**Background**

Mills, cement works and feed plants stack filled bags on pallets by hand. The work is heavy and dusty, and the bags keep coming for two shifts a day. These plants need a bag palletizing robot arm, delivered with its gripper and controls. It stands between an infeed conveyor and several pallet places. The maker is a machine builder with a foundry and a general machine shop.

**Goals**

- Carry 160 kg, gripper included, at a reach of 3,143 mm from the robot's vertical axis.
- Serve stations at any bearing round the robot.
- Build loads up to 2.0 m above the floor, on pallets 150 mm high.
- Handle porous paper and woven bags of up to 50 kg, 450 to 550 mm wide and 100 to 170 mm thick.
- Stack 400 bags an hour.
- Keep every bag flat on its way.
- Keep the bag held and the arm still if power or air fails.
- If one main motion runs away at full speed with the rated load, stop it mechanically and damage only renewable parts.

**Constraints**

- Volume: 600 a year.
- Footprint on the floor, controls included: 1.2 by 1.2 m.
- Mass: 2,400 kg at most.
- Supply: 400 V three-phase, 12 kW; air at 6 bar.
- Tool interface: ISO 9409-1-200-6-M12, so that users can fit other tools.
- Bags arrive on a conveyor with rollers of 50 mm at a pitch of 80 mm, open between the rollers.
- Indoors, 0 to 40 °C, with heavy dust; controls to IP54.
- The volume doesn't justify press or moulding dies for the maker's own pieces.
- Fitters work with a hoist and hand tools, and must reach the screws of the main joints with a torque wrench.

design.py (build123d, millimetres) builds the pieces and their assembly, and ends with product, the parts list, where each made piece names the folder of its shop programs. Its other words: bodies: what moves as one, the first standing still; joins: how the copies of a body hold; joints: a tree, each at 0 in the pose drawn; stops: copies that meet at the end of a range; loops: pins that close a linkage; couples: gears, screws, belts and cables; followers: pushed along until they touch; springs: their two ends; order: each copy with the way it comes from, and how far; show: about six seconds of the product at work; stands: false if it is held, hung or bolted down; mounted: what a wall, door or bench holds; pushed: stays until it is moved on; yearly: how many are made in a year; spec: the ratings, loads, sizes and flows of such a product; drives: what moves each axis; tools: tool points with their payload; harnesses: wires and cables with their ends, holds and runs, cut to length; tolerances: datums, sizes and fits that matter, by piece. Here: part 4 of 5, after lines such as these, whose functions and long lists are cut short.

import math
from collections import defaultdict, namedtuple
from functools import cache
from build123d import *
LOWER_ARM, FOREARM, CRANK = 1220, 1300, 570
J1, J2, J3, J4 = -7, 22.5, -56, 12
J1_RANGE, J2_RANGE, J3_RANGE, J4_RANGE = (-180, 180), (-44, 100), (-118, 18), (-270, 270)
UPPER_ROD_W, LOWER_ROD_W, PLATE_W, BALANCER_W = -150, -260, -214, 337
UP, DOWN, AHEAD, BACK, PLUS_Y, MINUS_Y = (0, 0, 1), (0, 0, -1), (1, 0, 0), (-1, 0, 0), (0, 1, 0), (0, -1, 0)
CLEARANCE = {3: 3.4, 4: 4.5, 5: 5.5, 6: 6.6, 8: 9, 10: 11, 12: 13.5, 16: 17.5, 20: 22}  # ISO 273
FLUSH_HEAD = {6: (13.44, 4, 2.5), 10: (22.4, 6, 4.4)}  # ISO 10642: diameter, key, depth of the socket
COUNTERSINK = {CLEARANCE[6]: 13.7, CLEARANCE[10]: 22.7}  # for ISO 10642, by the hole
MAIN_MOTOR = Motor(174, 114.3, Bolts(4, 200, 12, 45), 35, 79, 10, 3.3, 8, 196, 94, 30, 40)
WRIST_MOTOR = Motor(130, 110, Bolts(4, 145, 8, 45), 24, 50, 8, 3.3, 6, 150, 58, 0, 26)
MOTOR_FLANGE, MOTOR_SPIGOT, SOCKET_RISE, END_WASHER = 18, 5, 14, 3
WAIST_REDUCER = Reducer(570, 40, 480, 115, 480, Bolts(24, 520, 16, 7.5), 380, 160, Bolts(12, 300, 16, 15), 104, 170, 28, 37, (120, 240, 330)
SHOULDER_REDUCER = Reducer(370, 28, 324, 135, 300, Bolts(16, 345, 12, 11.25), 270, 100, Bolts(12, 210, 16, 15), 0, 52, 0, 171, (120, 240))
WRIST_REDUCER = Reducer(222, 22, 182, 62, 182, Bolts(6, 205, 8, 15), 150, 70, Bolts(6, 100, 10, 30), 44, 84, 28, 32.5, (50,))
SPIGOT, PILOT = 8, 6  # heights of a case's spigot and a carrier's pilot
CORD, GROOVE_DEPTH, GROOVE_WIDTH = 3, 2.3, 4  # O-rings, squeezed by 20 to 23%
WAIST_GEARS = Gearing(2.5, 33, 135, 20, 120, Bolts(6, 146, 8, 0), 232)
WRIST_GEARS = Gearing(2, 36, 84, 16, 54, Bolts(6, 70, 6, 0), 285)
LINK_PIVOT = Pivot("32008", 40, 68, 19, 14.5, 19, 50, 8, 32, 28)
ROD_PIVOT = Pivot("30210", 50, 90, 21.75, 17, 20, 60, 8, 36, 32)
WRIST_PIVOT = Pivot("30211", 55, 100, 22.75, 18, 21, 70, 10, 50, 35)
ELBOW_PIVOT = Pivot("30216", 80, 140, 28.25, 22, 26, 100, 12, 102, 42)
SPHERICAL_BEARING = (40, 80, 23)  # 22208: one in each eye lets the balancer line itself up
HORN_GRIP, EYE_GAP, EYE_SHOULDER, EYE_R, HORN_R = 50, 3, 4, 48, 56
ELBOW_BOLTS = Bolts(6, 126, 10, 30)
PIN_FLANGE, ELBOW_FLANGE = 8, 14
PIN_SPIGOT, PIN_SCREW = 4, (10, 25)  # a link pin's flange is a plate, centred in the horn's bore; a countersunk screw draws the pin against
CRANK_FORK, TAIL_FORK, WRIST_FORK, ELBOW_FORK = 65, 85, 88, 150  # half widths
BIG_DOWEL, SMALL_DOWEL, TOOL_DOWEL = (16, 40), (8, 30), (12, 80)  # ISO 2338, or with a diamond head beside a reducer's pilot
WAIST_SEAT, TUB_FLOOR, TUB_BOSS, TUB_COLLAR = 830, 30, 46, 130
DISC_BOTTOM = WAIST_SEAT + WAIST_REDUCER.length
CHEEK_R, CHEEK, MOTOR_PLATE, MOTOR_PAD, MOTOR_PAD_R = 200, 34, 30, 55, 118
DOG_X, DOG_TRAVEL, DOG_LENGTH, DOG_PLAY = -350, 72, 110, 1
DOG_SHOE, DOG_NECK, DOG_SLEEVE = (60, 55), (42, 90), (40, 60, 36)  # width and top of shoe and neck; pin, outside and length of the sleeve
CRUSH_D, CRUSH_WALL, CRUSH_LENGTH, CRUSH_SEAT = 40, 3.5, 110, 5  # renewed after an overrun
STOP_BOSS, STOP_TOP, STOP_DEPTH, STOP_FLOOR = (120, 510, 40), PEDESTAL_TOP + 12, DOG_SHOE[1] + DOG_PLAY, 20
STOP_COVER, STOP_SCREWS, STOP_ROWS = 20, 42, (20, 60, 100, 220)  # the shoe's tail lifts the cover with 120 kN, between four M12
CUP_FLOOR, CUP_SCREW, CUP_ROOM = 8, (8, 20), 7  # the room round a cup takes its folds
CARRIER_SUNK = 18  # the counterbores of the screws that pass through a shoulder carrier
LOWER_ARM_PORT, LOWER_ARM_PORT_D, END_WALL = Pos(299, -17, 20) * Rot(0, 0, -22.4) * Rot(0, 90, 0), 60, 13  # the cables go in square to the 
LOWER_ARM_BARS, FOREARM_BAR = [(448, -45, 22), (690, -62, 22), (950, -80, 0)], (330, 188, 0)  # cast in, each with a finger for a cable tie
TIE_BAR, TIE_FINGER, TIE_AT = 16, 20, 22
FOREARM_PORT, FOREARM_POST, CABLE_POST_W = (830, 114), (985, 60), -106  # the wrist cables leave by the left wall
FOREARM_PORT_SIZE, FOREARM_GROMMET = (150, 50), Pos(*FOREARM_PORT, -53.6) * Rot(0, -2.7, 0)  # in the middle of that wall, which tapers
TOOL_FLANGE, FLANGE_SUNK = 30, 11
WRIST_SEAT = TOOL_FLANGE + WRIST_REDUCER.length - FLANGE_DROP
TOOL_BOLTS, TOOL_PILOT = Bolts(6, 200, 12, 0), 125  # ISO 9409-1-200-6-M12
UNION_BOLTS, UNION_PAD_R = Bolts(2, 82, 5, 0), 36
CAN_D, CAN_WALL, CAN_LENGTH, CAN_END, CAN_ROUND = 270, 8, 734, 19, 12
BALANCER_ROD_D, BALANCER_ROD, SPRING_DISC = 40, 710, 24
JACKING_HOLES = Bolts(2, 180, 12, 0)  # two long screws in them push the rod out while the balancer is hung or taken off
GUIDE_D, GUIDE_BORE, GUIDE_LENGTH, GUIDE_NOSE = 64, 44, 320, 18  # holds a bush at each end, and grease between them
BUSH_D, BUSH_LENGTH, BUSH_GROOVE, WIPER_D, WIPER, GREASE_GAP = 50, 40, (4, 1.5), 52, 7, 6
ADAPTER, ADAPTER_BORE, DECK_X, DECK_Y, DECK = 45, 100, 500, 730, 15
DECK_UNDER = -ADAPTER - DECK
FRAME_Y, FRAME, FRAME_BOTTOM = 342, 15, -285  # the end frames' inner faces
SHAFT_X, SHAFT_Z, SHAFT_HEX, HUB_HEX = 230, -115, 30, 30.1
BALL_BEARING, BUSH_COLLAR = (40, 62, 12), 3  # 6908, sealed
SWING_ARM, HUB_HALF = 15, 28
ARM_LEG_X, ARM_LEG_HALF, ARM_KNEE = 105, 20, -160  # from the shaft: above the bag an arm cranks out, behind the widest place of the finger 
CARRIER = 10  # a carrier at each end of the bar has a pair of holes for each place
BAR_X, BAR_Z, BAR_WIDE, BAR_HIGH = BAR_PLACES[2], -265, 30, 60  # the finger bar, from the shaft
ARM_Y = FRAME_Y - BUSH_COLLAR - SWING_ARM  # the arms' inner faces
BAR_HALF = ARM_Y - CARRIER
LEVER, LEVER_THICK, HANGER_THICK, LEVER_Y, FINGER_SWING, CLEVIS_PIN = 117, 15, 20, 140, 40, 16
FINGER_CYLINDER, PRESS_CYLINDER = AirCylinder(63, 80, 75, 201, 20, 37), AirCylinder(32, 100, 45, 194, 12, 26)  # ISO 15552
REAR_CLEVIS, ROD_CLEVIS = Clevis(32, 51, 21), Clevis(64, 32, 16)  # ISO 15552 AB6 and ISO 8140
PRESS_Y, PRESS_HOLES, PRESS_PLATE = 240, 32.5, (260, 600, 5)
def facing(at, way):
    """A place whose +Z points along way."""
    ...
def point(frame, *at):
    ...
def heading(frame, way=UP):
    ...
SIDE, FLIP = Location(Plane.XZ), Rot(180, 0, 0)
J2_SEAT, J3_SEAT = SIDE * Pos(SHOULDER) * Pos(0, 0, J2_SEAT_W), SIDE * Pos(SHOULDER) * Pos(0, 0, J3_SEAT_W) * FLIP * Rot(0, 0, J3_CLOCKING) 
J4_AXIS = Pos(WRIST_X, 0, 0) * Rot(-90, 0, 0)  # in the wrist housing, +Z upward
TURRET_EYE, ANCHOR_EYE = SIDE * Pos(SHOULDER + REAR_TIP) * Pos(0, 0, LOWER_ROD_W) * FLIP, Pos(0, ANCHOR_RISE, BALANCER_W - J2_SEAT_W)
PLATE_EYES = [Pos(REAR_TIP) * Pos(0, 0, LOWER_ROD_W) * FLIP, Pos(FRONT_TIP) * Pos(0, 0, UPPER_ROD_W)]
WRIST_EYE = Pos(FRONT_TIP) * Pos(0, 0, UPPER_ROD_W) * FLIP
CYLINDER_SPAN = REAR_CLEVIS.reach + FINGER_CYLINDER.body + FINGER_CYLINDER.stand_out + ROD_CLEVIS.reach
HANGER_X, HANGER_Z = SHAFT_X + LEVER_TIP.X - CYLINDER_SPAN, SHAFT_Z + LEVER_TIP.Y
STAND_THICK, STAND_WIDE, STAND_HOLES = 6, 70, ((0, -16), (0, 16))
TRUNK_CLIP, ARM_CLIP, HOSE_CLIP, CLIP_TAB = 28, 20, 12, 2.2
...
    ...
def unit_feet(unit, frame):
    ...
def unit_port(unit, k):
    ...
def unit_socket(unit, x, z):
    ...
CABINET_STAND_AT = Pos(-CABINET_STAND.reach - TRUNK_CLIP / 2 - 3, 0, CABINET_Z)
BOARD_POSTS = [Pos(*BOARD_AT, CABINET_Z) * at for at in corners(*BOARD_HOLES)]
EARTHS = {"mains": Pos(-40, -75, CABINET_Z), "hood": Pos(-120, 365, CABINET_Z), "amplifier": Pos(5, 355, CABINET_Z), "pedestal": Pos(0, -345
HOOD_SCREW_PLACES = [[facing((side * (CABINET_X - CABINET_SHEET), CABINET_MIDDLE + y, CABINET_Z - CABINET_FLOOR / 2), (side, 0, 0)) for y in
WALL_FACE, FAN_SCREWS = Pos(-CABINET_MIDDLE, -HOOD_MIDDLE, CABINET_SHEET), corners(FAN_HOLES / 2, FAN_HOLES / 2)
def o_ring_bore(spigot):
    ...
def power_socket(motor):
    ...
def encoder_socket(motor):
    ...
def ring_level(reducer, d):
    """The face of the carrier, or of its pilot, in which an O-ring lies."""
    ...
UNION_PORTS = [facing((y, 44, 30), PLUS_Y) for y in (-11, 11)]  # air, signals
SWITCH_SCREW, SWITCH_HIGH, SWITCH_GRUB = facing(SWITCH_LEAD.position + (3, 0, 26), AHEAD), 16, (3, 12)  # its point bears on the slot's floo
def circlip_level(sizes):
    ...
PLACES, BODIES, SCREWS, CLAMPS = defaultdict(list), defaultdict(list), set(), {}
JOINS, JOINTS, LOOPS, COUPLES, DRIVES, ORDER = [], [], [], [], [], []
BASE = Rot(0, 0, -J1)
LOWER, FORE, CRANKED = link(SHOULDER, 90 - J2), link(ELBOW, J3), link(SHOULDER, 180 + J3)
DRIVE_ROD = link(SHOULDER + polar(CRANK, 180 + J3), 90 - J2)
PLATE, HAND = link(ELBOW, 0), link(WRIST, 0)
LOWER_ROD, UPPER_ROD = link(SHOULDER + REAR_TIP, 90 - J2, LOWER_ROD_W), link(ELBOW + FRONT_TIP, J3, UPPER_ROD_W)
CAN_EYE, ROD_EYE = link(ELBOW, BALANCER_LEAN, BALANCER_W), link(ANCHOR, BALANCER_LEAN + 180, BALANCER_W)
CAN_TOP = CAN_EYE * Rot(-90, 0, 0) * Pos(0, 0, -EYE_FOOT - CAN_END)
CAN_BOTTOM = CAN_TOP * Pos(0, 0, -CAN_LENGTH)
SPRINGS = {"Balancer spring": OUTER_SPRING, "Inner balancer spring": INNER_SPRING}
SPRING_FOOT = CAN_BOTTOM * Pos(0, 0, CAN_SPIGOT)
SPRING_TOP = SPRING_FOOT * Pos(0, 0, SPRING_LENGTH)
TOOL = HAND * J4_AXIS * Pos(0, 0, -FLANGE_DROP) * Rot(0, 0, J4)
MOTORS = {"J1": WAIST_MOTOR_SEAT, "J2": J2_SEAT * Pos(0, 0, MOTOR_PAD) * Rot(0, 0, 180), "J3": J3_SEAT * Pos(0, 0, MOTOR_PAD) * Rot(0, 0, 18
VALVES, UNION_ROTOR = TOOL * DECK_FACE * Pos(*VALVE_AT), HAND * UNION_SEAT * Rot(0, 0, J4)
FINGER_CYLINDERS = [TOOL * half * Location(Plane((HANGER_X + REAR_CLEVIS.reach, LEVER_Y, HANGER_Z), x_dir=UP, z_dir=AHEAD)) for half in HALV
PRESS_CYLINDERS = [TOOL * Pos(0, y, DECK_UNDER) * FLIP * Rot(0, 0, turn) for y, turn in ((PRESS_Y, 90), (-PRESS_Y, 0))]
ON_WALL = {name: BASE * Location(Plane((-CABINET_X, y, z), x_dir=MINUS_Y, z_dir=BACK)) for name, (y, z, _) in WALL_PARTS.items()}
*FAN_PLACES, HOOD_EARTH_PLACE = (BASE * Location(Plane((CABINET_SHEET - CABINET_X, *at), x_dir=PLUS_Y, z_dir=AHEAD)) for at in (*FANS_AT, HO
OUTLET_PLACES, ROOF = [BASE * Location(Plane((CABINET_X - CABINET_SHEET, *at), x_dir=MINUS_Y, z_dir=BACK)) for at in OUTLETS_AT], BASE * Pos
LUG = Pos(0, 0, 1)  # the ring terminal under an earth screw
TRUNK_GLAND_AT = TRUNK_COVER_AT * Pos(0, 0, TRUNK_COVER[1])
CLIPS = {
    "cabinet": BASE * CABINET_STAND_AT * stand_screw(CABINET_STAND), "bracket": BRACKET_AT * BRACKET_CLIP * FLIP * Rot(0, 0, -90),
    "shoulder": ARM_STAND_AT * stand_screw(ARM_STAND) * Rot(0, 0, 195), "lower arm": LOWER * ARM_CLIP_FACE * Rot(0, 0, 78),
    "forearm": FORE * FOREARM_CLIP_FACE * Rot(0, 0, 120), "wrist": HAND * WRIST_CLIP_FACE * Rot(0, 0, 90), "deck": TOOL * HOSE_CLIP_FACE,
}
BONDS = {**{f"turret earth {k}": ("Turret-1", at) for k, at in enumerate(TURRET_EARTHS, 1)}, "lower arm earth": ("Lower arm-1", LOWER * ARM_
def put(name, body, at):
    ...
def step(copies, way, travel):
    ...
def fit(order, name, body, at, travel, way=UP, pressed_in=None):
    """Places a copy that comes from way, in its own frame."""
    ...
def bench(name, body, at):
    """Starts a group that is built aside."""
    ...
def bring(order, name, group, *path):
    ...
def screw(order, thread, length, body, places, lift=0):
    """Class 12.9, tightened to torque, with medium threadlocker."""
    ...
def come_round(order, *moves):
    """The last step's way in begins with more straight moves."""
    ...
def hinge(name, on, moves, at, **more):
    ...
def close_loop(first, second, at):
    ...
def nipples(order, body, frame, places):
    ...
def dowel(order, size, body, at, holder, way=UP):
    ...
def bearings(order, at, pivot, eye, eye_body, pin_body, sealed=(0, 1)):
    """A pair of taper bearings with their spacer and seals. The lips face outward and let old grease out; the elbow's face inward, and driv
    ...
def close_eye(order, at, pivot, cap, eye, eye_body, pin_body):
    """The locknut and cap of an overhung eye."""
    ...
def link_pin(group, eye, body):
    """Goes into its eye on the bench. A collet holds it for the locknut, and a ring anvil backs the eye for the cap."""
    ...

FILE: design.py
def pin_plate(eye, body):
    """Holds a link pin in its horn. The middle screw is class 10.9, tightened to 45 N m, with medium threadlocker."""
    face, d = pin_face(eye), PIN_SCREW[0]
    sunk = (COUNTERSINK[CLEARANCE[d]] - FLUSH_HEAD[d][0]) / 2
    fit(ORDER, "Pin plate", body, face * FLIP, PIN_SPIGOT + 6, DOWN)
    screw(ORDER, 6, 20, body, circle_of(face, pin_bolts(LINK_PIVOT)), PIN_FLANGE)
    fit(ORDER, "Pin screw", body, face * Pos(0, 0, PIN_FLANGE - sunk), PIN_SCREW[1] + 2)


def pin_fork(name, at, body):
    pivot, half, _, thick = FORKS[name]
    fit(ORDER, f"{name} pin", body, at * Pos(0, 0, -half), 2 * half - 12, DOWN)
    screw(ORDER, 6, 25 if pivot is WRIST_PIVOT else 16, body, circle_of(both_faces(at, half)[1], pin_bolts(pivot)), thick)
    fit(ORDER, f"{name} sleeve", body, at * Pos(0, 0, half + SLEEVE_FLOAT), half - 20)
    screw(ORDER, 12, 35, body, [at], half + SLEEVE_FLOAT + SLEEVE_SCREW)


def clip(order, name, size, body, length=12):
    CLAMPS[name] = fit(order, f"P-clip {size}", body, CLIPS[name], 5), size
    screw(order, 6, length, body, [CLIPS[name]], CLIP_TAB)


def hard_stop(order, name, body, seat):
    """A crush cup. Its screw only keeps it in place; the seat takes the load."""
    fit(order, name, body, seat, 25)
    screw(order, *CUP_SCREW, body, [seat], CUP_FLOOR)


def stand(order, name, body, at, place, size):
    fit(order, name, body, at, 10)
    screw(order, 6, 16, body, [at * Pos(*hole) for hole in STAND_HOLES], STAND_THICK)
    clip(order, place, size, body, 8)


def servo(axis, kind, motor, body, turn=0):
    """A motor on the bench, with its O-ring; gives its stator, its rotor and the group."""
    at = MOTORS[axis]
    parts = [put(f"{kind} motor {part}", body, at) for part in ("stator", "brake", "encoder", "cap", "cover")[:5 if motor.cover else 4]]
    rotor = put(f"{kind} motor rotor", f"{axis} rotor", at * Rot(0, 0, turn))
    group = [{"put": [*parts, rotor]}]
    fit(group, f"O-ring {o_ring_bore(motor.spigot)}", body, at * Pos(0, 0, GROOVE_DEPTH / 2), 90, DOWN)
    hinge(f"{axis} rotor", body, f"{axis} rotor", at)
    return parts[0], rotor, group


def reducer_rings(order, reducer, case_body, carrier_body, at):
    fit(order, f"O-ring {o_ring_bore(reducer.spigot)}", case_body, at * Pos(0, 0, -GROOVE_DEPTH / 2), 45)
    for d in reducer.rings:
        fit(order, f"O-ring {o_ring_bore(d)}", carrier_body, at * Pos(0, 0, ring_level(reducer, d) + GROOVE_DEPTH / 2), 15, DOWN)


def hollow_reducer(axis, kind, reducer, gears, at, turn, case_body, carrier_body):
    """A hollow reducer on the bench, with its O-rings."""
    parts = [put(f"{kind} reducer case", case_body, at), put(f"{kind} reducer carrier", carrier_body, at * Rot(0, 0, turn)), put(f"{kind} reducer input", f"{axis} gear", at * Rot(0, 0, gears.bearing))]
    group = [{"put": parts}]
    reducer_rings(group, reducer, case_body, carrier_body, at)
    hinge(f"{axis} gear", case_body, f"{axis} gear", at)
    COUPLES.append({"follows": f"{axis} gear", "drive": axis, "ratio": reducer.ratio * (1 if carrier_body == "base" else -1), "between": [parts[2], parts[1]], "unit": True})
    return group


def centre_gear(order, axis, kind, reducer, gears):
    at = PLACES[f"{kind} reducer input"][0] * Pos(0, 0, reducer.hub_top)
    fit(order, f"{kind} wheel", f"{axis} gear", at, 50)
    screw(order, gears.bolts.thread, gears.face + 15 - gears.face % 5, f"{axis} gear", circle_of(at, gears.bolts), gears.face)


def offset_motor(order, axis, kind, size, motor, gears, body):
    """A motor whose pinion turns a centre gear."""
    turn = gears.bearing + (gears.pinion + 1) % 2 * 180 / gears.pinion
    stator, rotor, group = servo(axis, size, motor, body, turn)
    tip = MOTORS[axis] * Rot(0, 0, turn) * Pos(0, 0, -motor.shaft_length - 2)
    pinion = fit(group, f"{kind} pinion", f"{axis} rotor", tip, motor.shaft_length, DOWN)
    fit(group, f"End washer M{motor.tip_thread}", f"{axis} rotor", tip * FLIP, 10)
    screw(group, motor.tip_thread, 20, f"{axis} rotor", [tip * FLIP], END_WASHER)
    bring(order, f"{axis} motor", group, (0, 0, 120))
    COUPLES.append({"follows": f"{axis} rotor", "drive": f"{axis} gear", "ratio": -gears.wheel / gears.pinion, "between": [pinion, f"{kind} wheel-1"]})
    return [stator, rotor]


def shoulder_drive(axis, seat, hub, body, speed):
    """The reducer goes through its cheek onto the link's hub; motor plate and motor follow."""
    output = hub * Pos(0, 0, SHOULDER_REDUCER.length)
    carrier = put("Shoulder reducer carrier", body, output)
    group = [{"put": [put("Shoulder reducer case", "turret", seat), carrier]}]
    reducer_rings(group, SHOULDER_REDUCER, "turret", body, seat)
    bring(ORDER, f"{axis} reducer", group, heading(seat) * SHOULDER_REDUCER.length)
    screw(ORDER, 16, 150, body, circle_of(output, SHOULDER_REDUCER.out_bolts), SPIGOT - 2 - CARRIER_SUNK)
    fit(ORDER, f"{axis} motor plate", "turret", seat, 20)
    screw(ORDER, 12, 80, "turret", circle_of(seat, SHOULDER_REDUCER.bolts), MOTOR_PLATE)
    nipples(ORDER, "turret", seat, [SHOULDER_INLET])
    fit(ORDER, "Grease plug", "turret", seat * SHOULDER_OUTLET, 10)
    stator, rotor, group = servo(axis, "Main", MAIN_MOTOR, "turret")
    gear = fit(group, "Shoulder reducer input", f"{axis} rotor", MOTORS[axis], 80, DOWN)
    screw(group, 8, 25, f"{axis} rotor", [MOTORS[axis] * FLIP], MAIN_MOTOR.shaft_length + 8)
    bring(ORDER, f"{axis} motor", group, heading(seat) * 130)
    screw(ORDER, 12, 35, "turret", circle_of(MOTORS[axis], MAIN_MOTOR.bolts), MOTOR_FLANGE)
    COUPLES.append({"follows": f"{axis} rotor", "drive": axis, "ratio": -SHOULDER_REDUCER.ratio, "between": [gear, carrier], "unit": True})
    DRIVES.append({"joint": axis, "by": [stator, rotor], "rated": 4100, "peak": 11000, "speed": speed, "brake": True})  # 30 N m x 171 x 0.8

def build_waist():
    ORDER.append({"put": [put("Pedestal", "base", BASE)]})
    fit(ORDER, "Waist tube", "base", Pos(0, 0, WAIST_SEAT - 2 * PILOT), 100)
    dowel(ORDER, BIG_DOWEL, "base", BASE * dowel_at(WAIST_REDUCER.out_bolts, WAIST_SEAT - BIG_DOWEL[1] / 2), "Pedestal-1")
    nipples(ORDER, "base", BASE, [WAIST_INLET])
    slot = BASE * STOP_FACE * Pos(0, 0, -STOP_DEPTH)
    dog, group = bench("Stop dog", "stop dog", slot)
    for at in DOG_ENDS:
        JOINS.append([fit(group, "Crush tube", "stop dog", slot * at * Pos(0, 0, -CRUSH_SEAT), 10), dog, "glue"])  # retaining compound; the seat's floor takes the load
    bring(ORDER, "stop dog", group, (0, 0, 70))
    fit(ORDER, "Stop cover", "base", BASE * STOP_FACE, 90)
    screw(ORDER, 12, 40, "base", [BASE * STOP_FACE * at for at in STOP_COVER_SCREWS], STOP_COVER)
    fit(ORDER, "Dog sleeve", "stop dog", slot * Pos(0, 0, DOG_NECK[1]), 45, UP, dog)
    bring(ORDER, "J1 reducer", hollow_reducer("J1", "Waist", WAIST_REDUCER, WAIST_GEARS, Pos(0, 0, DISC_BOTTOM), -J1, "turret", "base"), (0, 0, 230))
    screw(ORDER, 16, 130, "base", circle_of(BASE * Pos(0, 0, DISC_BOTTOM), WAIST_REDUCER.out_bolts), SPIGOT - 2 - CARRIER_SUNK)
    centre_gear(ORDER, "J1", "Waist", WAIST_REDUCER, WAIST_GEARS)
    dowel(ORDER, BIG_DOWEL, "turret", dowel_at(WAIST_REDUCER.bolts, DISC_BOTTOM - BIG_DOWEL[1] / 2), "Waist reducer case-1")
    turret = fit(ORDER, "Turret", "turret", Pos(), 120)
    screw(ORDER, 16, 80, "turret", TURRET_SCREWS)
    fit(ORDER, "Waist tube seal", "turret", TRUNK_COVER_AT * FLIP, 20, DOWN, turret)
    _, group = bench("Trunk cover", "turret", TRUNK_COVER_AT)  # bedded on sealant
    fit(group, "Trunk gland", "turret", TRUNK_GLAND_AT, 20)
    fit(group, "Trunk gland back", "turret", TRUNK_GLAND_AT, 20, DOWN)
    bring(ORDER, "trunk cover", group, (0, 0, 30))
    screw(ORDER, 5, 12, "turret", circle_of(TRUNK_COVER_AT, TRUNK_COVER_BOLTS), TRUNK_COVER[1])
    by = offset_motor(ORDER, "J1", "Waist", "Main", MAIN_MOTOR, WAIST_GEARS, "turret")
    screw(ORDER, 12, 35, "turret", circle_of(MOTORS["J1"], MAIN_MOTOR.bolts), MOTOR_FLANGE)
    fit(ORDER, "Grease plug", "turret", WAIST_OUTLET, 10)
    ORDER.append(step([put("Earth screw M6", "turret", at * LUG) for at in TURRET_EARTHS], UP, 12))
    for at in BRIDGE_SEATS:
        hard_stop(ORDER, "Shoulder crush cup", "turret", at)
    stand(ORDER, "Arm stand", "turret", ARM_STAND_AT, "shoulder", ARM_CLIP)
    fit(ORDER, "Cable bracket", "turret", BRACKET_AT, 10)
    screw(ORDER, 6, 12, "turret", [BRACKET_AT * at for at in BRACKET_SCREWS], BRACKET_THICK)
    come_round(ORDER, (0, BRACKET[2], 0), (0, 0, 450))
    clip(ORDER, "bracket", HOSE_CLIP, "turret", 8)
    hinge("J1", "base", "turret", Pos(0, 0, DISC_BOTTOM), range=[v - J1 for v in J1_RANGE])
    hinge("stop dog", "base", "stop dog", slot * Rot(-90, 0, 0), type="slide", range=[-DOG_TRAVEL, DOG_TRAVEL])
    DRIVES.append({"joint": "J1", "by": by, "rated": 3700, "peak": 12000, "speed": 130, "brake": True})  # 30 N m x 151 x 0.82


def build_arms():
    arm, group = bench("Lower arm", "lower arm", LOWER)
    JOINS.append([fit(group, "Round grommet", "lower arm", LOWER * LOWER_ARM_PORT, 25, DOWN), arm, "snap"])
    come_round(group, heading(LOWER, DOWN) * 220)
    fit(group, "Earth screw M6", "lower arm", LOWER * ARM_EARTH * LUG, 12)
    clip(group, "lower arm", ARM_CLIP, "lower arm")
    hard_stop(group, "Crank crush cup", "lower arm", LOWER * CRANK_SEAT)
    hard_stop(group, "Tail crush cup", "lower arm", LOWER * TAIL_SEAT)
    bring(ORDER, "lower arm", group, heading(LOWER, AHEAD) * 450)
    shoulder_drive("J2", J2_SEAT, LOWER * LOWER_HUB_FACE, "lower arm", 130)
    fit(ORDER, "Crank", "crank", CRANKED, 700, (0.6, 0.8, 0))
    shoulder_drive("J3", J3_SEAT, CRANKED * CRANK_HUB_FACE, "crank", 135)
    # The controller also keeps the angle between the two arms from 21 to 165 degrees; each range is stated at one setting of the other axis
    hinge("J2", "turret", "lower arm", LOWER * FLIP, range=[v - J2 for v in J2_RANGE], after={"J3": -25 - J3})
    hinge("J3", "turret", "crank", CRANKED, range=[v - J3 for v in J3_RANGE], after={"J2": 55 - J2})

    forearm, group = bench("Forearm", "forearm", FORE)
    bearings(group, FORE, ELBOW_PIVOT, forearm, "forearm", "lower arm")
    bearings(group, HAND, WRIST_PIVOT, forearm, "forearm", "wrist")
    nipples(group, "forearm", FORE, FOREARM_NIPPLES)
    JOINS.append([fit(group, "Oblong grommet", "forearm", FORE * FOREARM_GROMMET, 25, DOWN), forearm, "snap"])
    fit(group, "Earth screw M6", "forearm", FORE * FOREARM_EARTH * LUG, 12)
    clip(group, "forearm", ARM_CLIP, "forearm")
    bring(ORDER, "forearm", group, heading(LOWER, AHEAD) * 400)
    right, left = (LOWER * face for face in ELBOW_FACES)
    fit(ORDER, "Elbow shaft", "lower arm", left, 2 * ELBOW_FORK)
    screw(ORDER, 10, 30, "lower arm", circle_of(left, ELBOW_BOLTS), ELBOW_FLANGE)
    fit(ORDER, "Shim 80", "lower arm", right * Pos(0, 0, ELBOW_LAND), 70)
    fit(ORDER, "Trunnion", "lower arm", right, 70)
    screw(ORDER, 10, 30, "lower arm", circle_of(right, ELBOW_BOLTS), ELBOW_FLANGE)
    hinge("elbow", "lower arm", "forearm", FORE)

    rod, group = bench("Drive rod", "drive rod", DRIVE_ROD)
    ends = {"Crank": (CRANKED * Pos(CRANK, 0), "crank"), "Tail": (FORE * Pos(-CRANK, 0), "forearm")}
    for at, body in ends.values():
        bearings(group, at, ROD_PIVOT, rod, "drive rod", body)
    nipples(group, "drive rod", DRIVE_ROD, DRIVE_ROD_NIPPLES)
    bring(ORDER, "drive rod", group, heading(CRANKED, AHEAD) * 200)
    for name, (at, body) in ends.items():
        pin_fork(name, at, body)
    hinge("crank pin", "crank", "drive rod", DRIVE_ROD)
    close_loop("drive rod", "forearm", ends["Tail"][0])


def build_wrist():
    housing, group = bench("Wrist housing", "wrist", HAND)
    seat = HAND * J4_AXIS * Pos(0, 0, WRIST_SEAT)
    reducer = hollow_reducer("J4", "Wrist", WRIST_REDUCER, WRIST_GEARS, seat, J4, "wrist", "flange")
    centre_gear(reducer, "J4", "Wrist", WRIST_REDUCER, WRIST_GEARS)
    nipples(reducer, "wrist", seat, [WRIST_INLET])
    bring(group, "J4 reducer", reducer, (0, 0, -80))
    screw(group, 8, 40, "wrist", [HAND * at for at in WRIST_CASE_SCREWS], WRIST_REDUCER.thick)
    flange, output = bench("Tool flange", "flange", TOOL)
    fit(output, "Wrist tube", "flange", TOOL, 30, UP, flange)
    fit(output, "Diamond dowel 8x30", "flange", TOOL * dowel_at(WRIST_REDUCER.out_bolts, TOOL_FLANGE - SMALL_DOWEL[1] / 2), SMALL_DOWEL[1], UP, flange)
    bring(group, "tool flange", output, (0, 0, -180))
    screw(group, 10, 30, "flange", circle_of(TOOL * FLIP, WRIST_REDUCER.out_bolts), -PILOT - 2 - FLANGE_SUNK)
    fit(group, "Wrist tube seal", "wrist", HAND * UNION_SEAT * Pos(0, 0, -5) * FLIP, 20, DOWN, housing)
    union = [put("Rotary union stator", "wrist", HAND * UNION_SEAT), put("Rotary union rotor", "flange", UNION_ROTOR)]
    group.append(step(union, UP, 34))
    screw(group, 5, 16, "wrist", circle_of(HAND * UNION_SEAT, UNION_BOLTS), 6)
    by = offset_motor(group, "J4", "Wrist", "Wrist", WRIST_MOTOR, WRIST_GEARS, "wrist")
    screw(group, 8, 30, "wrist", circle_of(MOTORS["J4"], WRIST_MOTOR.bolts), MOTOR_FLANGE)
    fit(group, "Grease plug", "wrist", HAND * WRIST_OUTLET, 10)
    clip(group, "wrist", ARM_CLIP, "wrist")
    bring(ORDER, "wrist", group, (300, 0, 0))
    pin_fork("Wrist", HAND, "wrist")
    hinge("wrist pivot", "forearm", "wrist", HAND)
    hinge("J4", "wrist", "flange", TOOL, range=[v - J4 for v in J4_RANGE])
    DRIVES.append({"joint": "J4", "by": by, "rated": 490, "peak": 1200, "speed": 300, "brake": True})  # 8 N m x 76 x 0.81


def levelling_rod(name, at, length, ends):
    """A rod on the bench, with both eyes closed on their pins; gives the group."""
    body = name.lower()
    rod, group = bench(name, body, at)
    for eye, holder in ends:
        bearings(group, eye, LINK_PIVOT, rod, body, holder, [1])
        link_pin(group, eye, holder)
        close_eye(group, eye, LINK_PIVOT, "Link cap", rod, body, holder)
    nipples(group, body, at, rod_nipples(length, EYE_R))
    hinge(f"{body} pin", ends[0][1], body, ends[0][0])
    close_loop(body, ends[1][1], ends[1][0])
    return group


def build_levelling():
    hub = PLATE * Pos(0, 0, PLATE_W) * FLIP
    plate, group = bench("Elbow plate", "elbow plate", PLATE)
    bearings(group, hub, ROD_PIVOT, plate, "elbow plate", "lower arm", [1])
    nipples(group, "elbow plate", PLATE, [PLATE_NIPPLE])
    hinge("plate pivot", "lower arm", "elbow plate", hub)
    turret, wrist = (TURRET_EYE, "turret"), (HAND * WRIST_EYE, "wrist")
    rear, front = ((PLATE * eye, "elbow plate") for eye in PLATE_EYES)
    lower = levelling_rod("Lower levelling rod", LOWER_ROD, LOWER_ARM, [turret, rear])
    upper = levelling_rod("Upper levelling rod", UPPER_ROD, FOREARM, [front, wrist])
    # All three come from the left. The upper rod lies between the wrist's horn and the plate, so it goes on first
    bring(ORDER, "upper levelling rod", upper, (0, 120, 0))
    pin_plate(*wrist)
    bring(ORDER, "elbow plate", group, (0, 120, 0))
    close_eye(ORDER, hub, ROD_PIVOT, "Plate cap", plate, "elbow plate", "lower arm")
    pin_plate(*front)
    bring(ORDER, "lower levelling rod", lower, (0, 120, 0))
    pin_plate(*turret)
    pin_plate(*rear)


def build_balancer():
    can, group = bench("Can", "can", CAN_BOTTOM)
    foot, mouth = fit(group, "Can foot", "can", CAN_BOTTOM, 30, DOWN), CAN_BOTTOM * Pos(0, 0, -CAN_END)
    tube, guide = bench("Guide tube", "can", mouth)
    for level, way in zip(BUSH_LEVELS, (DOWN, UP)):
        fit(guide, "Guide bush", "can", mouth * Pos(0, 0, level) * Rot(0, 0, 90), 120, way, tube)
    fit(guide, "Rod wiper", "can", mouth * Pos(0, 0, WIPER - GUIDE_NOSE) * FLIP, 15, UP, tube)
    bring(group, "guide", guide, heading(mouth, DOWN) * GUIDE_LENGTH)
    nipples(group, "can", mouth, [GUIDE_NIPPLE])
    low_eye, piston = bench("Balancer eye", "balancer rod", ROD_EYE)
    fit(piston, "Eye stud", "balancer rod", SPRING_TOP * Pos(0, 0, -BALANCER_ROD), 30)
    fit(piston, "Balancer rod", "balancer rod", SPRING_TOP, 30)
    bring(group, "balancer rod", piston, heading(mouth, DOWN) * BALANCER_ROD)
    # The springs go in greased, at their free length. The long screw draws the disc down by 33 onto the rod, so the head is welded on without load, and the can is never opened.
    for name, spring in SPRINGS.items():
        fit(group, name, "can", SPRING_FOOT * Pos(0, 0, spring.seat), CAN_LENGTH)
    fit(group, "Spring disc", "balancer rod", SPRING_TOP, 150)
    screw(group, 20, 70, "balancer rod", [SPRING_TOP], SPRING_DISC)
    head = fit(group, "Can head", "can", CAN_TOP * FLIP, 20, DOWN)
    JOINS.extend([[tube, foot, "press"], [foot, can, "weld"], [head, can, "weld"]])  # MAG in three passes, through the whole wall; dressed flush and tested by ultrasound
    fit(group, "Eye stud", "can", CAN_TOP * Pos(0, 0, CAN_END), 30)
    top_eye = fit(group, "Balancer eye", "can", CAN_EYE, 30, PLUS_Y)
    ends = [(CAN_EYE, top_eye, "can", "lower arm"), (ROD_EYE, low_eye, "balancer rod", "turret")]
    for at, eye, body, holder in ends:
        fit(group, "Eye set screw", body, at * EYE_LOCK * Pos(0, 0, EYE_WEB_HALF - 2), 18)
        rings = [put("Spherical bearing outer ring", body, at), put("Spherical bearing inner ring", holder, at)]
        group.append(step(rings, heading(at), 50))
        JOINS.append([rings[0], eye, "press"])
        fit(group, "Eye spacer", holder, both_faces(at, SPHERICAL_BEARING[2] / 2)[1], 30)
        fit(group, f"Seal {LINK_PIVOT.land}", body, at * EYE_IN * Pos(0, 0, -LINK_PIVOT.seal), 15, UP, eye)
        nipples(group, body, at, [EYE_NIPPLE])
    link_pin(group, J2_SEAT * ANCHOR_EYE, "turret")
    on_trunnion = []  # the can's eye is closed once it hangs, the rod's eye on the bench
    for order, (at, eye, body, holder) in zip((on_trunnion, group), ends):
        fit(order, "Eye spacer", holder, at * Pos(0, 0, SPHERICAL_BEARING[2] / 2), 30)
        close_eye(order, at, LINK_PIVOT, "Eye cap", eye, body, holder)
    bring(ORDER, "balancer", group, (0, -300, 0))
    ORDER.extend(on_trunnion)
    pin_plate(J2_SEAT * ANCHOR_EYE, "turret")
    ORDER.append(step([put("Jacking plug", "can", at) for at in circle_of(CAN_TOP * Pos(0, 0, CAN_END), JACKING_HOLES)], heading(CAN_TOP), 15))
    hinge("can pivot", "lower arm", "can", CAN_EYE)
    hinge("balancer stroke", "can", "balancer rod", CAN_BOTTOM * FLIP, type="slide")
    close_loop("balancer rod", "turret", ROD_EYE)


def build_rake(half, body):
    """A finger shaft with its lever, arms, bar and fingers."""
    axis = TOOL * half * Pos(SHAFT_X, 0, SHAFT_Z)
    _, group = bench("Finger shaft", body, axis * SIDE)
    hubs = [axis * Pos(0, y, 0) * SIDE for y in (LEVER_Y + LEVER_THICK / 2, ARM_Y + SWING_ARM, -ARM_Y)]
    for name, at, travel, way in zip(("Finger lever", "Swing arm", "Swing arm"), hubs, (240, 40, 40), (DOWN, DOWN, UP)):
        fit(group, name, body, at, travel, way)
    screw(group, 8, 25, body, [at * HUB_SCREW for at in hubs])
    bar = axis * Pos(BAR_X, 0, BAR_Z)
    for side in (1, -1):
        fit(group, "Bar carrier", body, bar * Pos(0, side * (BAR_HALF + CARRIER / 2) + CARRIER / 2) * SIDE, 20, (0, 0, side))
        screw(group, 10, 25, body, [axis * facing((ARM_LEG_X, side * ARM_Y, BAR_Z + z), (0, side, 0)) for z in BAR_SCREWS], SWING_ARM)
    fit(group, "Finger bar", body, bar, 60, BACK)
    for side in (1, -1):
        screw(group, 10, 25, body, [bar * facing((0, side * BAR_HALF, z), (0, side, 0)) for z in BAR_SCREWS], CARRIER)
        fit(group, "Shaft bush", body, axis * Pos(0, side * FRAME_Y) * Rot(-90 * side, 0, 0), 20)
    group.append(step([put("Finger", body, bar * Pos(0, y)) for y in FINGER_YS], DOWN, 70))
    screw(group, 6, 20, body, [bar * at for at in FINGER_SCREW_PLACES])
    return group


def build_gripper():
    """Built and tried on the bench; six screws hold it to the flange."""
    deck, group = bench("Gripper deck", "flange", TOOL)
    adapter = fit(group, "Gripper adapter", "flange", TOOL, 20)
    dowel(group, TOOL_DOWEL, "flange", TOOL * TOOL_DOWEL_AT * Pos(0, 0, DECK_UNDER), adapter)
    screw(group, 8, 30, "flange", [at * FLIP for at in circle_of(TOOL, ADAPTER_BOLTS)], -DECK_UNDER)
    for half in HALVES:
        fit(group, "Cylinder hanger", "flange", TOOL * half * Pos(HANGER_X, LEVER_Y + HANGER_THICK / 2, HANGER_Z) * SIDE, 10, MINUS_Y)
    screw(group, 8, 30, "flange", [TOOL * at for at in HANGER_SCREW_PLACES])
    presses = [[put("Press cylinder", "flange", at), put("Press piston", "press plate", at)] for at in PRESS_CYLINDERS]
    group += [step(pair, DOWN, 10) for pair in presses]
    screw(group, 6, 30, "flange", [TOOL * at for at in PRESS_SCREW_PLACES])
    fit(group, "Valve terminal", "flange", VALVES, 15)
    screw(group, 5, 16, "flange", [VALVES * at for at in VALVE_FEET], 6)
    clip(group, "deck", HOSE_CLIP, "flange")
    rakes = ("front fingers", "rear fingers")
    frames = []
    for k, half in enumerate(HALVES):
        at = TOOL * half * Pos(0, FRAME_Y + FRAME, 0) * SIDE
        frame, end = bench("End frame", "flange", at)
        for x, body in zip((SHAFT_X, -SHAFT_X), (rakes[k], rakes[1 - k])):
            seat = at * Pos(x, SHAFT_Z, FRAME - BALL_BEARING[2])
            rings = [put("Ball bearing outer ring", "flange", seat), put("Ball bearing inner ring", body, seat)]
            end.append(step(rings, heading(at), 20))
            JOINS.extend([[rings[0], frame, "press"], [rings[1], f"Shaft bush-{2 * rakes.index(body) + 1 + (x < 0)}", "press"]])
        frames.append(end)
    for half, body in zip(HALVES, rakes):
        bring(frames[0], body, build_rake(half, body), heading(TOOL, MINUS_Y) * 30)
    bring(frames[0], "end frame", frames[1], heading(TOOL, MINUS_Y) * 30)
    bring(group, "rakes", frames[0], (0, 0, -260))
    for at in DECK_DOWELS:
        dowel(group, SMALL_DOWEL, "flange", TOOL * at * (Pos(0, 0, -DECK) if at is DECK_DOWELS[0] else FLIP), deck, DOWN)
    screw(group, 8, 30, "flange", [TOOL * at for at in FRAME_SCREW_PLACES])
    for half, body, at in zip(HALVES, rakes, FINGER_CYLINDERS):
        barrel, rod = f"{body} cylinder", f"{body} piston"
        pair = [put("Finger cylinder", barrel, at), put("Finger piston", rod, at)]
        cylinder = [{"put": [*pair, put("Cylinder switch", barrel, at)]}]
        fit(cylinder, "Switch set screw", barrel, at * SWITCH_SCREW * Pos(0, 0, SWITCH_GRUB[1] - SWITCH_HIGH), SWITCH_HIGH + 2)
        bring(group, barrel, cylinder, (0, 0, -70), heading(at) * 450)
        rear, front = (at * Pos(0, 0, z - REAR_CLEVIS.reach) * Rot(-90, 0, 0) for z in (0, CYLINDER_SPAN))
        for name, sizes, end, holder in (("Rear clevis pin", REAR_CLEVIS, rear, barrel), ("Rod clevis pin", ROD_CLEVIS, front, rod)):
            pin = fit(group, name, holder, end, sizes.wide + 10)
            come_round(group, heading(at) * (300 if holder == rod else -300))
            JOINS.append([fit(group, "Circlip", holder, end * Pos(0, 0, circlip_level(sizes)), 8, DOWN), pin, "snap"])
        hinge(body, "flange", body, TOOL * half * Pos(SHAFT_X, 0, SHAFT_Z) * SIDE)
        hinge(barrel, "flange", barrel, rear)
        hinge(rod, barrel, rod, at, type="slide", range=[0, FINGER_CYLINDER.stroke])
        close_loop(rod, body, front)
        DRIVES.append({"joint": rod, "by": pair, "rated": 1680, "peak": 1870, "speed": 300})  # pulling and pushing at 6 bar
    fit(group, "Press plate", "press plate", under := TOOL * Pos(0, 0, DECK_UNDER - PRESS_CYLINDER.body - PRESS_CYLINDER.stand_out - PRESS_PLATE[2]), 40, DOWN)
    come_round(group, heading(TOOL, MINUS_Y) * 700)
    group.append(step([put("Flush screw", "press plate", under * at * Pos(0, 0, -0.13)) for at in PRESS_PLATE_SCREWS], DOWN, 20))
    bring(ORDER, "gripper", group, (0, 0, -40))
    screw(ORDER, 12, 80, "flange", circle_of(TOOL * FLIP, TOOL_BOLTS), -DECK_UNDER)
    hinge("press", "flange", "press plate", PRESS_CYLINDERS[0], type="slide", range=[0, PRESS_CYLINDER.stroke])
    DRIVES.append({"joint": "press", "by": presses[0], "rated": 410, "peak": 480, "speed": 300})

def build_controller():
    roof, hood = bench("Cabinet roof", "base", ROOF)
    for name, side in (("Cabinet wall", 1), ("Switch wall", -1)):
        at = BASE * Location(Plane((side * CABINET_X, CABINET_MIDDLE, HOOD_MIDDLE), x_dir=(0, -side, 0), z_dir=(-side, 0, 0)))
        JOINS.append([fit(hood, name, "base", at, 20, MINUS_Y), roof, "weld"])  # MAG, all along
    fit(hood, "Braking resistor", "base", ROOF * RESISTOR_AT, 20)
    screw(hood, 4, 10, "base", [ROOF * RESISTOR_AT * at for at in RESISTOR_FEET], UNIT_FOOT)
    for name, at in ON_WALL.items():
        fit(hood, name, "base", at, 20)
        fit(hood, f"{name} back", "base", at, 150, DOWN)
    for place in FAN_PLACES + OUTLET_PLACES:
        fit(hood, "Air filter", "base", place * Rot(0, 180, 0) * Pos(0, 0, CABINET_SHEET), 10)
        if inlet := place in FAN_PLACES:
            fit(hood, "Fan", "base", place, 10)
        screw(hood, 4, 50 if inlet else 10, "base", [place * at for at in FAN_SCREWS], FAN_THICK * inlet)
    fit(hood, "Earth screw M4", "base", HOOD_EARTH_PLACE * LUG, 10)
    _, group = bench("Cabinet floor", "base", BASE)
    stand(group, "Cabinet stand", "base", BASE * CABINET_STAND_AT, "cabinet", TRUNK_CLIP)
    group.append(step([put("Earth screw M6", "base", BASE * at * LUG) for at in EARTHS.values()], UP, 12))
    group.append(step([put("Standoff", "base", BASE * at) for at in BOARD_POSTS], UP, 10))
    fit(group, "Stop board", "base", BASE * Pos(*BOARD_AT, CABINET_Z + STANDOFF), 10)
    screw(group, 3, 6, "base", [BASE * at for at in BOARD_POSTS], STANDOFF + BOARD_SIZE[2])
    for name, at in [("Contactor", SECOND_CONTACTOR), *((name, unit.at) for name, unit in reversed(UNITS.items()))]:
        fit(group, name, "base", place := BASE * unit_place(UNITS[name], at), 20)
        screw(group, UNITS[name].thread, 12 if UNITS[name].thread > 4 else 10, "base", unit_feet(UNITS[name], place), UNIT_FOOT)
    bring(group, "hood", hood, (0, 0, 380))
    for places in HOOD_SCREW_PLACES:
        screw(group, 5, 12, "base", [BASE * at for at in places], CABINET_SHEET)
    bring(ORDER, "controller", group, heading(BASE, (12, 0, 8)), heading(BASE, MINUS_Y) * 1000)
    for side in (1, -1):
        screw(ORDER, 10, 30, "base", [BASE * at for at in CABINET_FEET if side * at.position.Y > 0], CABINET_FLOOR)
        come_round(ORDER, heading(BASE, (0, side * 200, 0)))
    fit(ORDER, "Earth screw M6", "base", BASE * PEDESTAL_EARTH * LUG, 12)
    bellows = fit(ORDER, "Bellows", "base", ROOF, 150, MINUS_Y)
    JOINS.extend([[bellows, roof, "snap"], [bellows, "Pedestal-1", "press"]])


def close_controller():
    for y, side in zip(CABINET_Y, (-1, 1)):
        at = BASE * Location(Plane((0, y + side * GASKET[1], HOOD_MIDDLE), x_dir=(-side, 0, 0), z_dir=(0, side, 0)))
        panel, group = bench("Cabinet panel", "base", at)
        JOINS.append([fit(group, "Panel gasket", "base", at, 10, DOWN), panel, "glue"])
        bring(ORDER, panel.lower(), group, heading(at) * 2, (0, 0, 15), heading(at) * 220)
        screw(ORDER, 4, 10, "base", [at * Pos(*hole) for hole in PANEL_SCREWS], PANEL_SHEET)


build_waist()
build_arms()
build_wrist()
build_levelling()
build_balancer()
build_controller()
build_gripper()
close_controller()


# ---------------------------------------------------------------- wiring and air
# 400 V 3~ 17 A: mains gland, main switch with a 20 A breaker, fused autotransformer.
# PE ends on the plated floor. Hood, amplifier and pedestal have their own leads from it, the panels their screws on bare seats, turret and wrist the earth cores of their motors.
# Lower arm and forearm each have an earth lead from the turret, so that no fault current passes a bearing.
# 200 V 3~ 20 A (35 A at most): transformer, both contactors in series, servo amplifier; 200 V 2 A to the power supply. The 5 ohm resistor takes 29 kW from the 385 V bus.
# 24 V 10 A: power supply, stop board. F1 (5 A) feeds contactor coils, dump valve, computer, amplifier logic and fans; F2 (5 A) the brakes; F3 (0.5 A) the stop chain.
# 6 V: battery box, through the amplifier to the four encoders.
# Stop chain, two channels of opposite poles: cabinet button, stop of the operator box outside the fence, stop of the pendant, and then, by the box's key switch,
# the fence's gate (auto) or the pendant's enabling switch (teach). The resistor's thermostat is in channel 1. Box, pendant and gate switch belong to the cell, and plug in at the rear wall.
# Either channel drops both contactors and the brake rail and vents the gripper's supply; check valves keep fingers and press on the bag.
# They stay off until a reset button is pressed and let go, with both relays and both contactors proved open. The key switch's third pole picks the button: in auto the box's,
# outside the fence, and in teach the pendant's, so that the programmer squeezes the enabling switch, presses reset and goes on.
# The line: 8 inputs and 8 outputs of the computer, isolated and fed with the line's own 24 V (0.25 A an output), and its fieldbus port each have a socket in the rear wall.
# J1 to J3: each motor (24 A rated, 80 A peak) and its brake hang on one amplifier output by single PTFE cores, sleeved from the trunk gland on; each encoder on its input by a screened cable.
# J4: motor (13 A and 40 A) and brake have torsion cables with PUR sheaths, the motor's with PTFE cores. From the trunk gland to the wrist the bundle lies in a sleeve, and it passes the cast ports in grommets.
# Gripper: 24 V, two valve outputs and two switch inputs from the amplifier's tool socket, and air at 6 bar, pass the rotary union.
HARNESSES = []
PHASES = ("brown", "black", "grey")
BUTTON_NETS, GATE_NETS, STATUS_NETS = ("COOL", "A1", "GND", "A2"), ("AUTO1", "CH1", "AUTO2", "CH2"), ("CH1", "KM1", "OPEN", "TEACH1")
OPERATOR_NETS = ("A1", "B1", "A2", "B2", "MODE1", "AUTO1", "TEACH1", "MODE2", "AUTO2", "TEACH2", "CHARGE", "STORE", "START", "TEACHSTORE")  # stop, key switch, reset
PENDANT_NETS = ("B1", "MODE1", "B2", "MODE2", "TEACH1", "CH1", "TEACH2", "CH2", "CHARGE", "TEACHSTORE", "START")  # stop, enabling switch, reset
LINE_INPUTS = ("BAG_PRESENT", "PALLET1_PRESENT", "PALLET2_PRESENT", "CYCLE_START", "CYCLE_HOLD", "PATTERN1", "PATTERN2", "SPARE_IN")
LINE_OUTPUTS = ("CONVEYOR_HOLD", "BAG_TAKEN", "PALLET1_FULL", "PALLET2_FULL", "ROBOT_READY", "RUNNING", "FAULT", "SPARE_OUT")


def plug(copy, kind, at, **more):
    return {"on": copy, "by": kind, "at": at.position, "out": heading(at), **more}


def terminal(copy, k, kind="ferrule", **more):
    """On top of a unit in the controller."""
    unit = UNITS[copy[:-2]]
    at = PLACES[copy[:-2]][int(copy[-1]) - 1] * unit_port(unit, k)
    return plug(copy, kind, at, row=heading(at, PLUS_Y), **({"pitch": 9} if kind == "ferrule" else {}), **more)


def wall_terminal(name, block, up):
    at = ON_WALL[name] * Pos(0, up, -block[1]) * FLIP
    return plug(f"{name} back-1", "ferrule", at, row=heading(at, AHEAD), pitch=8)


def amplifier_plug(kind, socket, **more):
    return plug("Servo amplifier-1", kind, PLACES["Servo amplifier"][0] * unit_socket(UNITS["Servo amplifier"], *socket), row=heading(BASE, MINUS_Y), **more)


def lug(copy, at, out, d=6):
    return {"on": copy, "by": f"ring M{d}", "at": at.position, "out": heading(BASE, out), "row": heading(at)}


def socket_tail(name, up=0):
    return plug(f"{name}-1", "lead", ON_WALL[name] * Pos(0, up, -15) * FLIP)


def on_board(reference):
    return {"board": "Stop board-1", "ref": reference}


def clamped(name):
    copy, d = CLAMPS[name]
    return {"by": copy, "at": point(CLIPS[name], -clip_reach(d), 0, d / 2 + 3), "along": heading(CLIPS[name], PLUS_Y)}


def tied(copy, frame, bar, side):
    return {"tie": copy, "at": point(frame * Pos(*bar), TIE_AT, side * (TIE_FINGER + ARM_CLIP + 1) / 2, 0), "along": heading(frame, AHEAD)}


def bundled(*via):
    return {"via": list(via), "cover": "ties"}


def sleeved(*via):
    return {"via": list(via), "cover": "sleeve"}


def led(frame, *points):
    return [point(frame, *p) for p in points]


def wired(name, start, end, length, way, wires, after="@hood"):
    """Single wires between two ends in the controller, pin for pin: (net, size and colour, amps)."""
    HARNESSES.append({"name": name, "after": after, "ends": {"a": start, "b": end}, "runs": [bundled("a", length, *led(BASE, *way), "b")],
                      "wires": [[net, f"a.{k}", f"b.{k}", size, amps] for k, (net, size, amps) in enumerate(wires, 1)]})


def three_phase(nets, size, amps):
    return [(f"{nets}{k}", f"{size} mm2 {colour} 600 V", amps) for k, colour in enumerate(PHASES, 1)]


def cable(kind, d, start, end, cores=()):
    return {"kind": kind, "d": d, "from": start, "to": end, **({"cores": [[net, str(k), str(k), colour, amps] for k, (net, colour, amps) in enumerate(cores, 1)]} if cores else {})}


def lead(name, after, start, end, length, way, kind, d, cores=()):
    HARNESSES.append({"name": name, "after": after, "ends": {"a": start, "b": end}, "runs": [["a", length, *way, "b"]], "cables": [cable(kind, d, "a", "b", cores)]})


def wire_controller():
    gland, inward = ON_WALL["Mains gland"], heading(BASE, AHEAD)
    HARNESSES.append({
        "name": "Mains", "after": "@controller",
        "ends": {"supply": {"by": "open", "at": point(BASE, -540, -170, 50), "out": inward}, "strip": {"by": "strip", "at": point(gland, 0, 0, -50), "along": inward},
                 "switch": wall_terminal("Main switch", MAIN_SWITCH_BLOCK, 16), "earth": lug("Cabinet floor-1", BASE * EARTHS["mains"], AHEAD)},
        "holds": {"gland": {"by": "Mains gland-1", "at": point(gland, 0, 0, 8), "along": inward}},
        "runs": [["supply", 645, *led(BASE, (-380, -170, 140), (-330, -170, 420)), "gland", 58, "strip"], ["strip", 225, *led(BASE, (-75, -155, 480), (-60, -100, 466)), "switch"],
                 {"via": ["strip", 670, *led(BASE, (-70, -170, 500), (20, -85, 490), (20, -80, 75)), "earth"], "dressed": True}],
        "cables": [cable("4x4 cable 600 V", MAINS_CABLE, "supply", "strip", [*((f"L{k}", colour, 17) for k, colour in enumerate(PHASES, 1)), ("PE", "green-yellow", 0)])],
        "wires": [*([net, f"strip.{k}", f"switch.{k}", size, amps] for k, (net, size, amps) in enumerate(three_phase("L", 4, 17), 1)), ["PE", "strip.4", "earth.1", "4 mm2 green-yellow"]],
    })
    wired("Primary", wall_terminal("Main switch", MAIN_SWITCH_BLOCK, -16), terminal("Transformer-1", 0), 330, [(-65, -95, 420), (-45, -200, 450), (-10, -255, 440)], three_phase("P", 4, 17))
    wired("Secondary", terminal("Transformer-1", 2), terminal("Contactor-2", 1), 405, [(-5, -115, 430), (-40, -80, 360), (-130, -68, 235)], three_phase("S", 6, 20))
    wired("Contactor link", terminal("Contactor-2", 0), terminal("Contactor-1", 0), 155, [(-166, -31, 218)], three_phase("C", 6, 20))
    wired("Drive supply", terminal("Contactor-1", 1), terminal("Servo amplifier-1", 4), 560, [(-120, 25, 250), (-60, 70, 410), (90, 115, 470)], three_phase("D", 6, 20))
    resistor = ROOF * RESISTOR_AT * RESISTOR_LEAD
    wired("Braking", plug("Braking resistor-1", "lead", resistor * Pos(5, 0)), terminal("Servo amplifier-1", 1), 170, [(150, 280, 480)],
          [("DC+", "4 mm2 red silicone 600 V", 16), ("CHOPPER", "4 mm2 black silicone 600 V", 16)])
    wired("Thermostat", plug("Braking resistor-1", "lead", resistor * Pos(-7, 0)), on_board("J9"), 600, [(40, 300, 500), (-70, 320, 400), (-90, 318, 200)],
          [("S24", "AWG22 blue silicone", 0.1), ("COOL", "AWG22 grey silicone", 0.1)])
    wired("Control supply", terminal("Transformer-1", 1), terminal("Power supply-1", 0), 420, [(30, -190, 430), (85, -90, 400), (96, -67, 270)],
          [("AC1", "1.5 mm2 red 600 V", 2), ("AC2", "1.5 mm2 white 600 V", 2)])
    wired("24 V", terminal("Power supply-1", 1), on_board("J1"), 565, [(100, -50, 250), (-40, -50, 255), (-85, 60, 215), (-95, 160, 160)], [("+24V", "AWG16 blue", 6), ("GND", "AWG16 white", 6)])
    HARNESSES.append({
        "name": "Stop chain", "after": "@hood", "ends": {"board": on_board("J2"), "button": wall_terminal("Stop button", STOP_BUTTON_BLOCK, 0), "gate": socket_tail("Gate socket")},
        "holds": {"fork": {"at": point(BASE, -105, 130, 400), "along": DOWN}},
        "runs": [["button", 105, "fork"], ["gate", 125, "fork"], bundled("fork", 365, *led(BASE, (-125, 170, 260), (-165, 212, 150)), "board")],
        "wires": [[net, f"board.{4 * k + pin}", f"{end}.{pin}", f"AWG22 {colour}", 0.1] for k, (end, nets) in enumerate((("button", BUTTON_NETS), ("gate", GATE_NETS)))
                  for pin, (net, colour) in enumerate(zip(nets, ("orange", "orange", "violet", "violet")), 1)],
    })
    wired("Operator box", socket_tail("Operator socket"), on_board("J7"), 470, [(-125, 290, 440), (-130, 290, 250), (-165, 288, 150)], [(net, "AWG22 grey", 0.1) for net in OPERATOR_NETS])
    wired("Pendant stop", socket_tail("Pendant socket", -5), on_board("J8"), 470, [(-125, 220, 435), (-130, 238, 250), (-165, 248, 150)], [(net, "AWG22 yellow", 0.1) for net in PENDANT_NETS])
    for k, (copy, length, way, proof) in enumerate((("Contactor-2", 410, [(-90, -40, 215), (-85, 100, 190), (-140, 165, 150)], ("OPEN2", "OPEN3")),
                                                    ("Contactor-1", 320, [(-105, 40, 220), (-95, 130, 190)], ("OPEN3", "OPEN"))), 1):
        wired(f"Coil {k}", terminal(copy, 2), on_board(f"J{k + 2}"), length, way, [(f"KM{k}", "AWG22 orange", 0.2), ("GND", "AWG22 white", 0.2), *((net, "AWG22 grey", 0.01) for net in proof)])
    wired("Dump valve", terminal("Dump valve-1", 1), on_board("J10"), 240, [(-140, 125, 205), (-160, 175, 150)], [("AIR", "AWG22 green", 0.1), ("GND", "AWG22 white", 0.1)])
    lead("Air supply", "@hood", plug("Air bulkhead-1", "fitting", ON_WALL["Air bulkhead"] * Pos(0, 0, -15) * FLIP), terminal("Dump valve-1", 0, "fitting"), 155, [], "PU hose 8x6", 8)
    wired("Brake rail", terminal("Servo amplifier-1", 2, "pluggable 5.08 4"), on_board("J5"), 645, [(90, 238, 470), (-60, 265, 420), (-84, 280, 170)],
          [("BRAKE", "AWG18 yellow", 3), ("GND", "AWG18 white", 3), ("P24", "AWG18 blue", 2), ("GND", "AWG18 white", 2)])
    wired("Computer supply", terminal("Main computer-1", 0, "pluggable 3.81 6"), on_board("J6"), 655, [(70, 30, 420), (-50, 130, 400), (-84, 235, 170)],
          [("P24", "AWG22 blue", 1.3), ("GND", "AWG22 white", 1.3), *((net, "AWG22 grey", 0.01) for net in STATUS_NETS)])
    wired("Battery", terminal("Battery box-1", 0, "JST PH 2"), terminal("Servo amplifier-1", 0, "JST PH 2"), 410, [(-20, 360, 380), (100, 350, 450)], [("6V", "AWG24 red", 0.01), ("0V", "AWG24 black", 0.01)])
    fans = {f"fan {k}": plug(f"Fan-{k}", "lead", at * facing((35, FAN / 2, FAN_THICK / 2), PLUS_Y)) for k, at in enumerate(FAN_PLACES, 1)}
    HARNESSES.append({
        "name": "Fans", "after": "@hood", "ends": {"supply": terminal("Servo amplifier-1", 3, "JST PA 4"), **fans},
        "runs": [["supply", 500, *led(BASE, (70, 160, 490), (-70, 50, 480), (-150, 0, 400)), "fan 1"], ["supply", 455, *led(BASE, (70, 190, 490), (-140, 250, 420)), "fan 2"]],
        "wires": [[net, f"supply.{2 * k + pin}", f"{fan}.{pin}", f"AWG22 {colour}", 0.7] for k, fan in enumerate(fans) for pin, net, colour in ((1, "P24", "red"), (2, "GND", "black"))],
    })
    for name, out, end, length in (("hood", BACK, lug("Switch wall-1", HOOD_EARTH_PLACE, DOWN, 4), 110), ("amplifier", MINUS_Y, amplifier_plug("ferrule", EARTH_SOCKET), 95),
                                   ("pedestal", MINUS_Y, lug("Pedestal-1", BASE * PEDESTAL_EARTH, PLUS_Y), 80)):
        wired(f"{name.title()} earth", lug("Cabinet floor-1", BASE * EARTHS[name], out), end, length, [], [("PE", "6 mm2 green-yellow", 0)], "@controller" if name == "pedestal" else "@hood")
    lead("Pendant", "@hood", socket_tail("Pendant socket", 6), terminal("Main computer-1", 4, "RJ45", keyed="label"), 590, led(BASE, (0, 170, 520), (150, 30, 490)), "Cat6", 5.5)
    lead("Servo bus", "@hood", terminal("Main computer-1", 3, "RJ45", keyed="label"), terminal("Servo amplifier-1", 5, "RJ45"), 250, led(BASE, (140, -10, 430), (139, 28, 480)), "Cat6", 5.5)
    lead("Fieldbus", "@hood", socket_tail("Fieldbus socket"), terminal("Main computer-1", 2, "RJ45", keyed="label"), 525, led(BASE, (-20, 130, 535), (105, 20, 490)), "Cat6", 5.5)
    wired("Line signals", socket_tail("Line socket"), terminal("Main computer-1", 1, "Micro-Fit 2x9"), 550, [(-90, 235, 535), (30, 100, 510), (88, 0, 430)],
          [("LINE24", "AWG20 red", 2), ("LINE0", "AWG20 black", 0.1), *((net, "AWG24 blue", 0.01) for net in LINE_INPUTS), *((net, "AWG24 brown", 0.25) for net in LINE_OUTPUTS)])


TOOL_CORES = [(net, colour, 0.3) for net, colour in (("TOOL24", "brown"), ("TOOL0", "blue"), ("FINGERS", "white"), ("PRESS", "black"), ("FRONT", "grey"), ("REAR", "pink"))]
WRIST_POWER, WRIST_BRAKE = ("4x2.5 PTFE robot cable 600 V", 8.2), ("2x0.75 robot cable", 5.6)


def wire_arm():
    ends = {"tool": amplifier_plug("Micro-Fit 2x4", TOOL_SOCKET, keyed="size"), "air": plug("Dump valve-1", "fitting", PLACES["Dump valve"][0] * unit_socket(UNITS["Dump valve"], *AIR_OUTLET)),
            "union air": plug("Rotary union stator-1", "fitting", HAND * UNION_SEAT * UNION_PORTS[0]), "union": plug("Rotary union stator-1", "M12 8", HAND * UNION_SEAT * UNION_PORTS[1])}
    cables, wires = [cable("6x0.34 screened robot cable", 6.5, "tool", "union", TOOL_CORES), cable("PU hose 8x6", 8, "air", "union air")], []
    runs = [["tool", 355, *led(BASE, (25, 80, 260), (10, 85, 170), (2, 45, 118)), "cabinet"], ["air", 225, *led(BASE, (-30, 75, 108), (-3, 25, 125)), "cabinet"]]
    for (axis, at), power, signal, lengths in zip(MOTORS.items(), MOTOR_SOCKETS, ENCODER_SOCKETS, ((510, 580), (445, 495), (385, 450), (320, 320))):
        kind, motor, copy, shell, size, amps = ("Wrist", WRIST_MOTOR, 1, "M23 6", 2.5, 13) if axis == "J4" else ("Main", MAIN_MOTOR, axis[1], "M40 6", 6, 24)
        angled = {"keyed": f"label {axis}", **({"exit": PLUS_Y} if axis in ("J1", "J4") else {})}
        ends |= {f"{axis} output": amplifier_plug("Powerpole 2x3", power, keyed="order of the poles", mm2=6), f"{axis} input": amplifier_plug("Micro-Fit 2x3", signal, keyed="coding pegs"),
                 f"{axis} motor": plug(f"{kind} motor stator-{copy}", shell, at * power_socket(motor), **angled), f"{axis} encoder": plug(f"{kind} motor cap-{copy}", "M12 8", at * encoder_socket(motor), **angled)}
        cores = [*((f"{axis}{phase}", size, colour, amps) for phase, colour in zip("UVW", PHASES)), ("PE", size, "green-yellow", 0), (f"{axis}BRAKE", 0.75, "yellow", 0.8), ("GND", 0.75, "white", 0.8)]
        if axis == "J4":
            pinned = [[net, str(k), str(k), colour, load] for k, (net, _, colour, load) in enumerate(cores, 1)]
            cables += [{**cable(*sheathed, "J4 output", "J4 motor"), "cores": part} for sheathed, part in ((WRIST_POWER, pinned[:4]), (WRIST_BRAKE, pinned[4:]))]
        else:
            wires += [[net, f"{axis} output.{k}", f"{axis} motor.{k}", f"{mm2} mm2 {colour} PTFE flex 600 V", load] for k, (net, mm2, colour, load) in enumerate(cores, 1)]
        cables.append(cable("6x0.14 screened robot cable", 5, f"{axis} input", f"{axis} encoder",
                            [("5V", "red", 0.1), ("0V", "black", 0.1), (f"{axis}DATA+", "green", 0.01), (f"{axis}DATA-", "yellow", 0.01), ("6V", "pink", 0.01), ("0V", "grey", 0.01)]))
        y = UNITS["Servo amplifier"].at[1] - power[0]
        runs += [bundled(f"{axis} output", lengths[0], *led(BASE, (10, y, 215), (8, y / 2 + 45, 135), (0, 45, 118)), "cabinet"),
                 [f"{axis} input", lengths[1], *led(BASE, (-10, y - 20, 280), (-12, y / 2 + 40, 150), (-2, 45, 120)), "cabinet"]]
    ends |= {name: {"on": copy, "by": "ring M6", "at": at.position, "out": heading(at, AHEAD), "row": heading(at)} for name, (copy, at) in BONDS.items()}
    wires += [["PE", f"turret earth {k}.1", f"{name} earth.1", "4 mm2 green-yellow PTFE flex", 0] for k, name in enumerate(("lower arm", "forearm"), 1)]
    holds = {name: clamped(name) for name in CLIPS if name != "deck"}
    holds |= {f"arm tie {k}": tied("Lower arm-1", LOWER, bar, 1) for k, bar in enumerate(LOWER_ARM_BARS, 1)}
    holds |= {"forearm tie": tied("Forearm-1", FORE, FOREARM_BAR, -1), "turret": {"by": "Trunk gland-1", "at": point(TRUNK_GLAND_AT, 0, 0, 20), "along": UP}}
    runs += [
        ["cabinet", 885, "turret"],  # twists in the bellows and the J1 tube
        sleeved("turret", 270, (0, -10, 1150), "J1 motor"), ["turret", 310, (-10, -30, 1150), (-14, -95, 1215), "J1 encoder"],
        sleeved("turret", 405, (10, -30, 1190), (40, -150, 1270), "bracket"), sleeved("bracket", 445, (50, -300, 1470), (110, -440, 1480), "J2 motor"),
        ["bracket", 570, (45, -300, 1480), (120, -500, 1480), "J2 encoder"],
        sleeved("turret", 770, (12, 45, 1180), (45, 130, 1255), (90, 335, 1515), "J3 motor"), ["turret", 870, (0, 45, 1185), (30, 130, 1265), (110, 420, 1520), "J3 encoder"],
        sleeved("turret", 335, (45, -8, 1135), (165, -33, 1160), "shoulder"),
        sleeved("shoulder", 492, "lower arm"),
        sleeved("lower arm", 294, "arm tie 1", 252, "arm tie 2", 272, "arm tie 3"),
        sleeved("arm tie 3", 730, *led(FORE, (75, 30, 0), (130, 160, 0)), "forearm tie"),
        sleeved("forearm tie", 690, *led(FORE, (700, 133, -25), (*FOREARM_PORT, -54)), "forearm"),
        sleeved("forearm", 555, point(HAND, 0, 10, -120), "wrist"),
        ["shoulder", 285, "turret earth 1"], ["shoulder", 280, "turret earth 2"], ["lower arm", 85, "lower arm earth"], ["forearm", 120, "forearm earth"],
        ["wrist", 120, "union air"], ["wrist", 120, point(HAND, 245, 45, -125), "union"],
        sleeved("wrist", 500, *led(HAND, (380, 62, -122), (445, 85, -55)), "J4 motor"), ["wrist", 540, *led(HAND, (370, 85, -118), (462, 130, -60)), "J4 encoder"],
    ]
    HARNESSES.append({"name": "Arm", "after": "Bellows-1", "ends": ends, "holds": holds, "runs": runs, "cables": cables, "wires": wires})
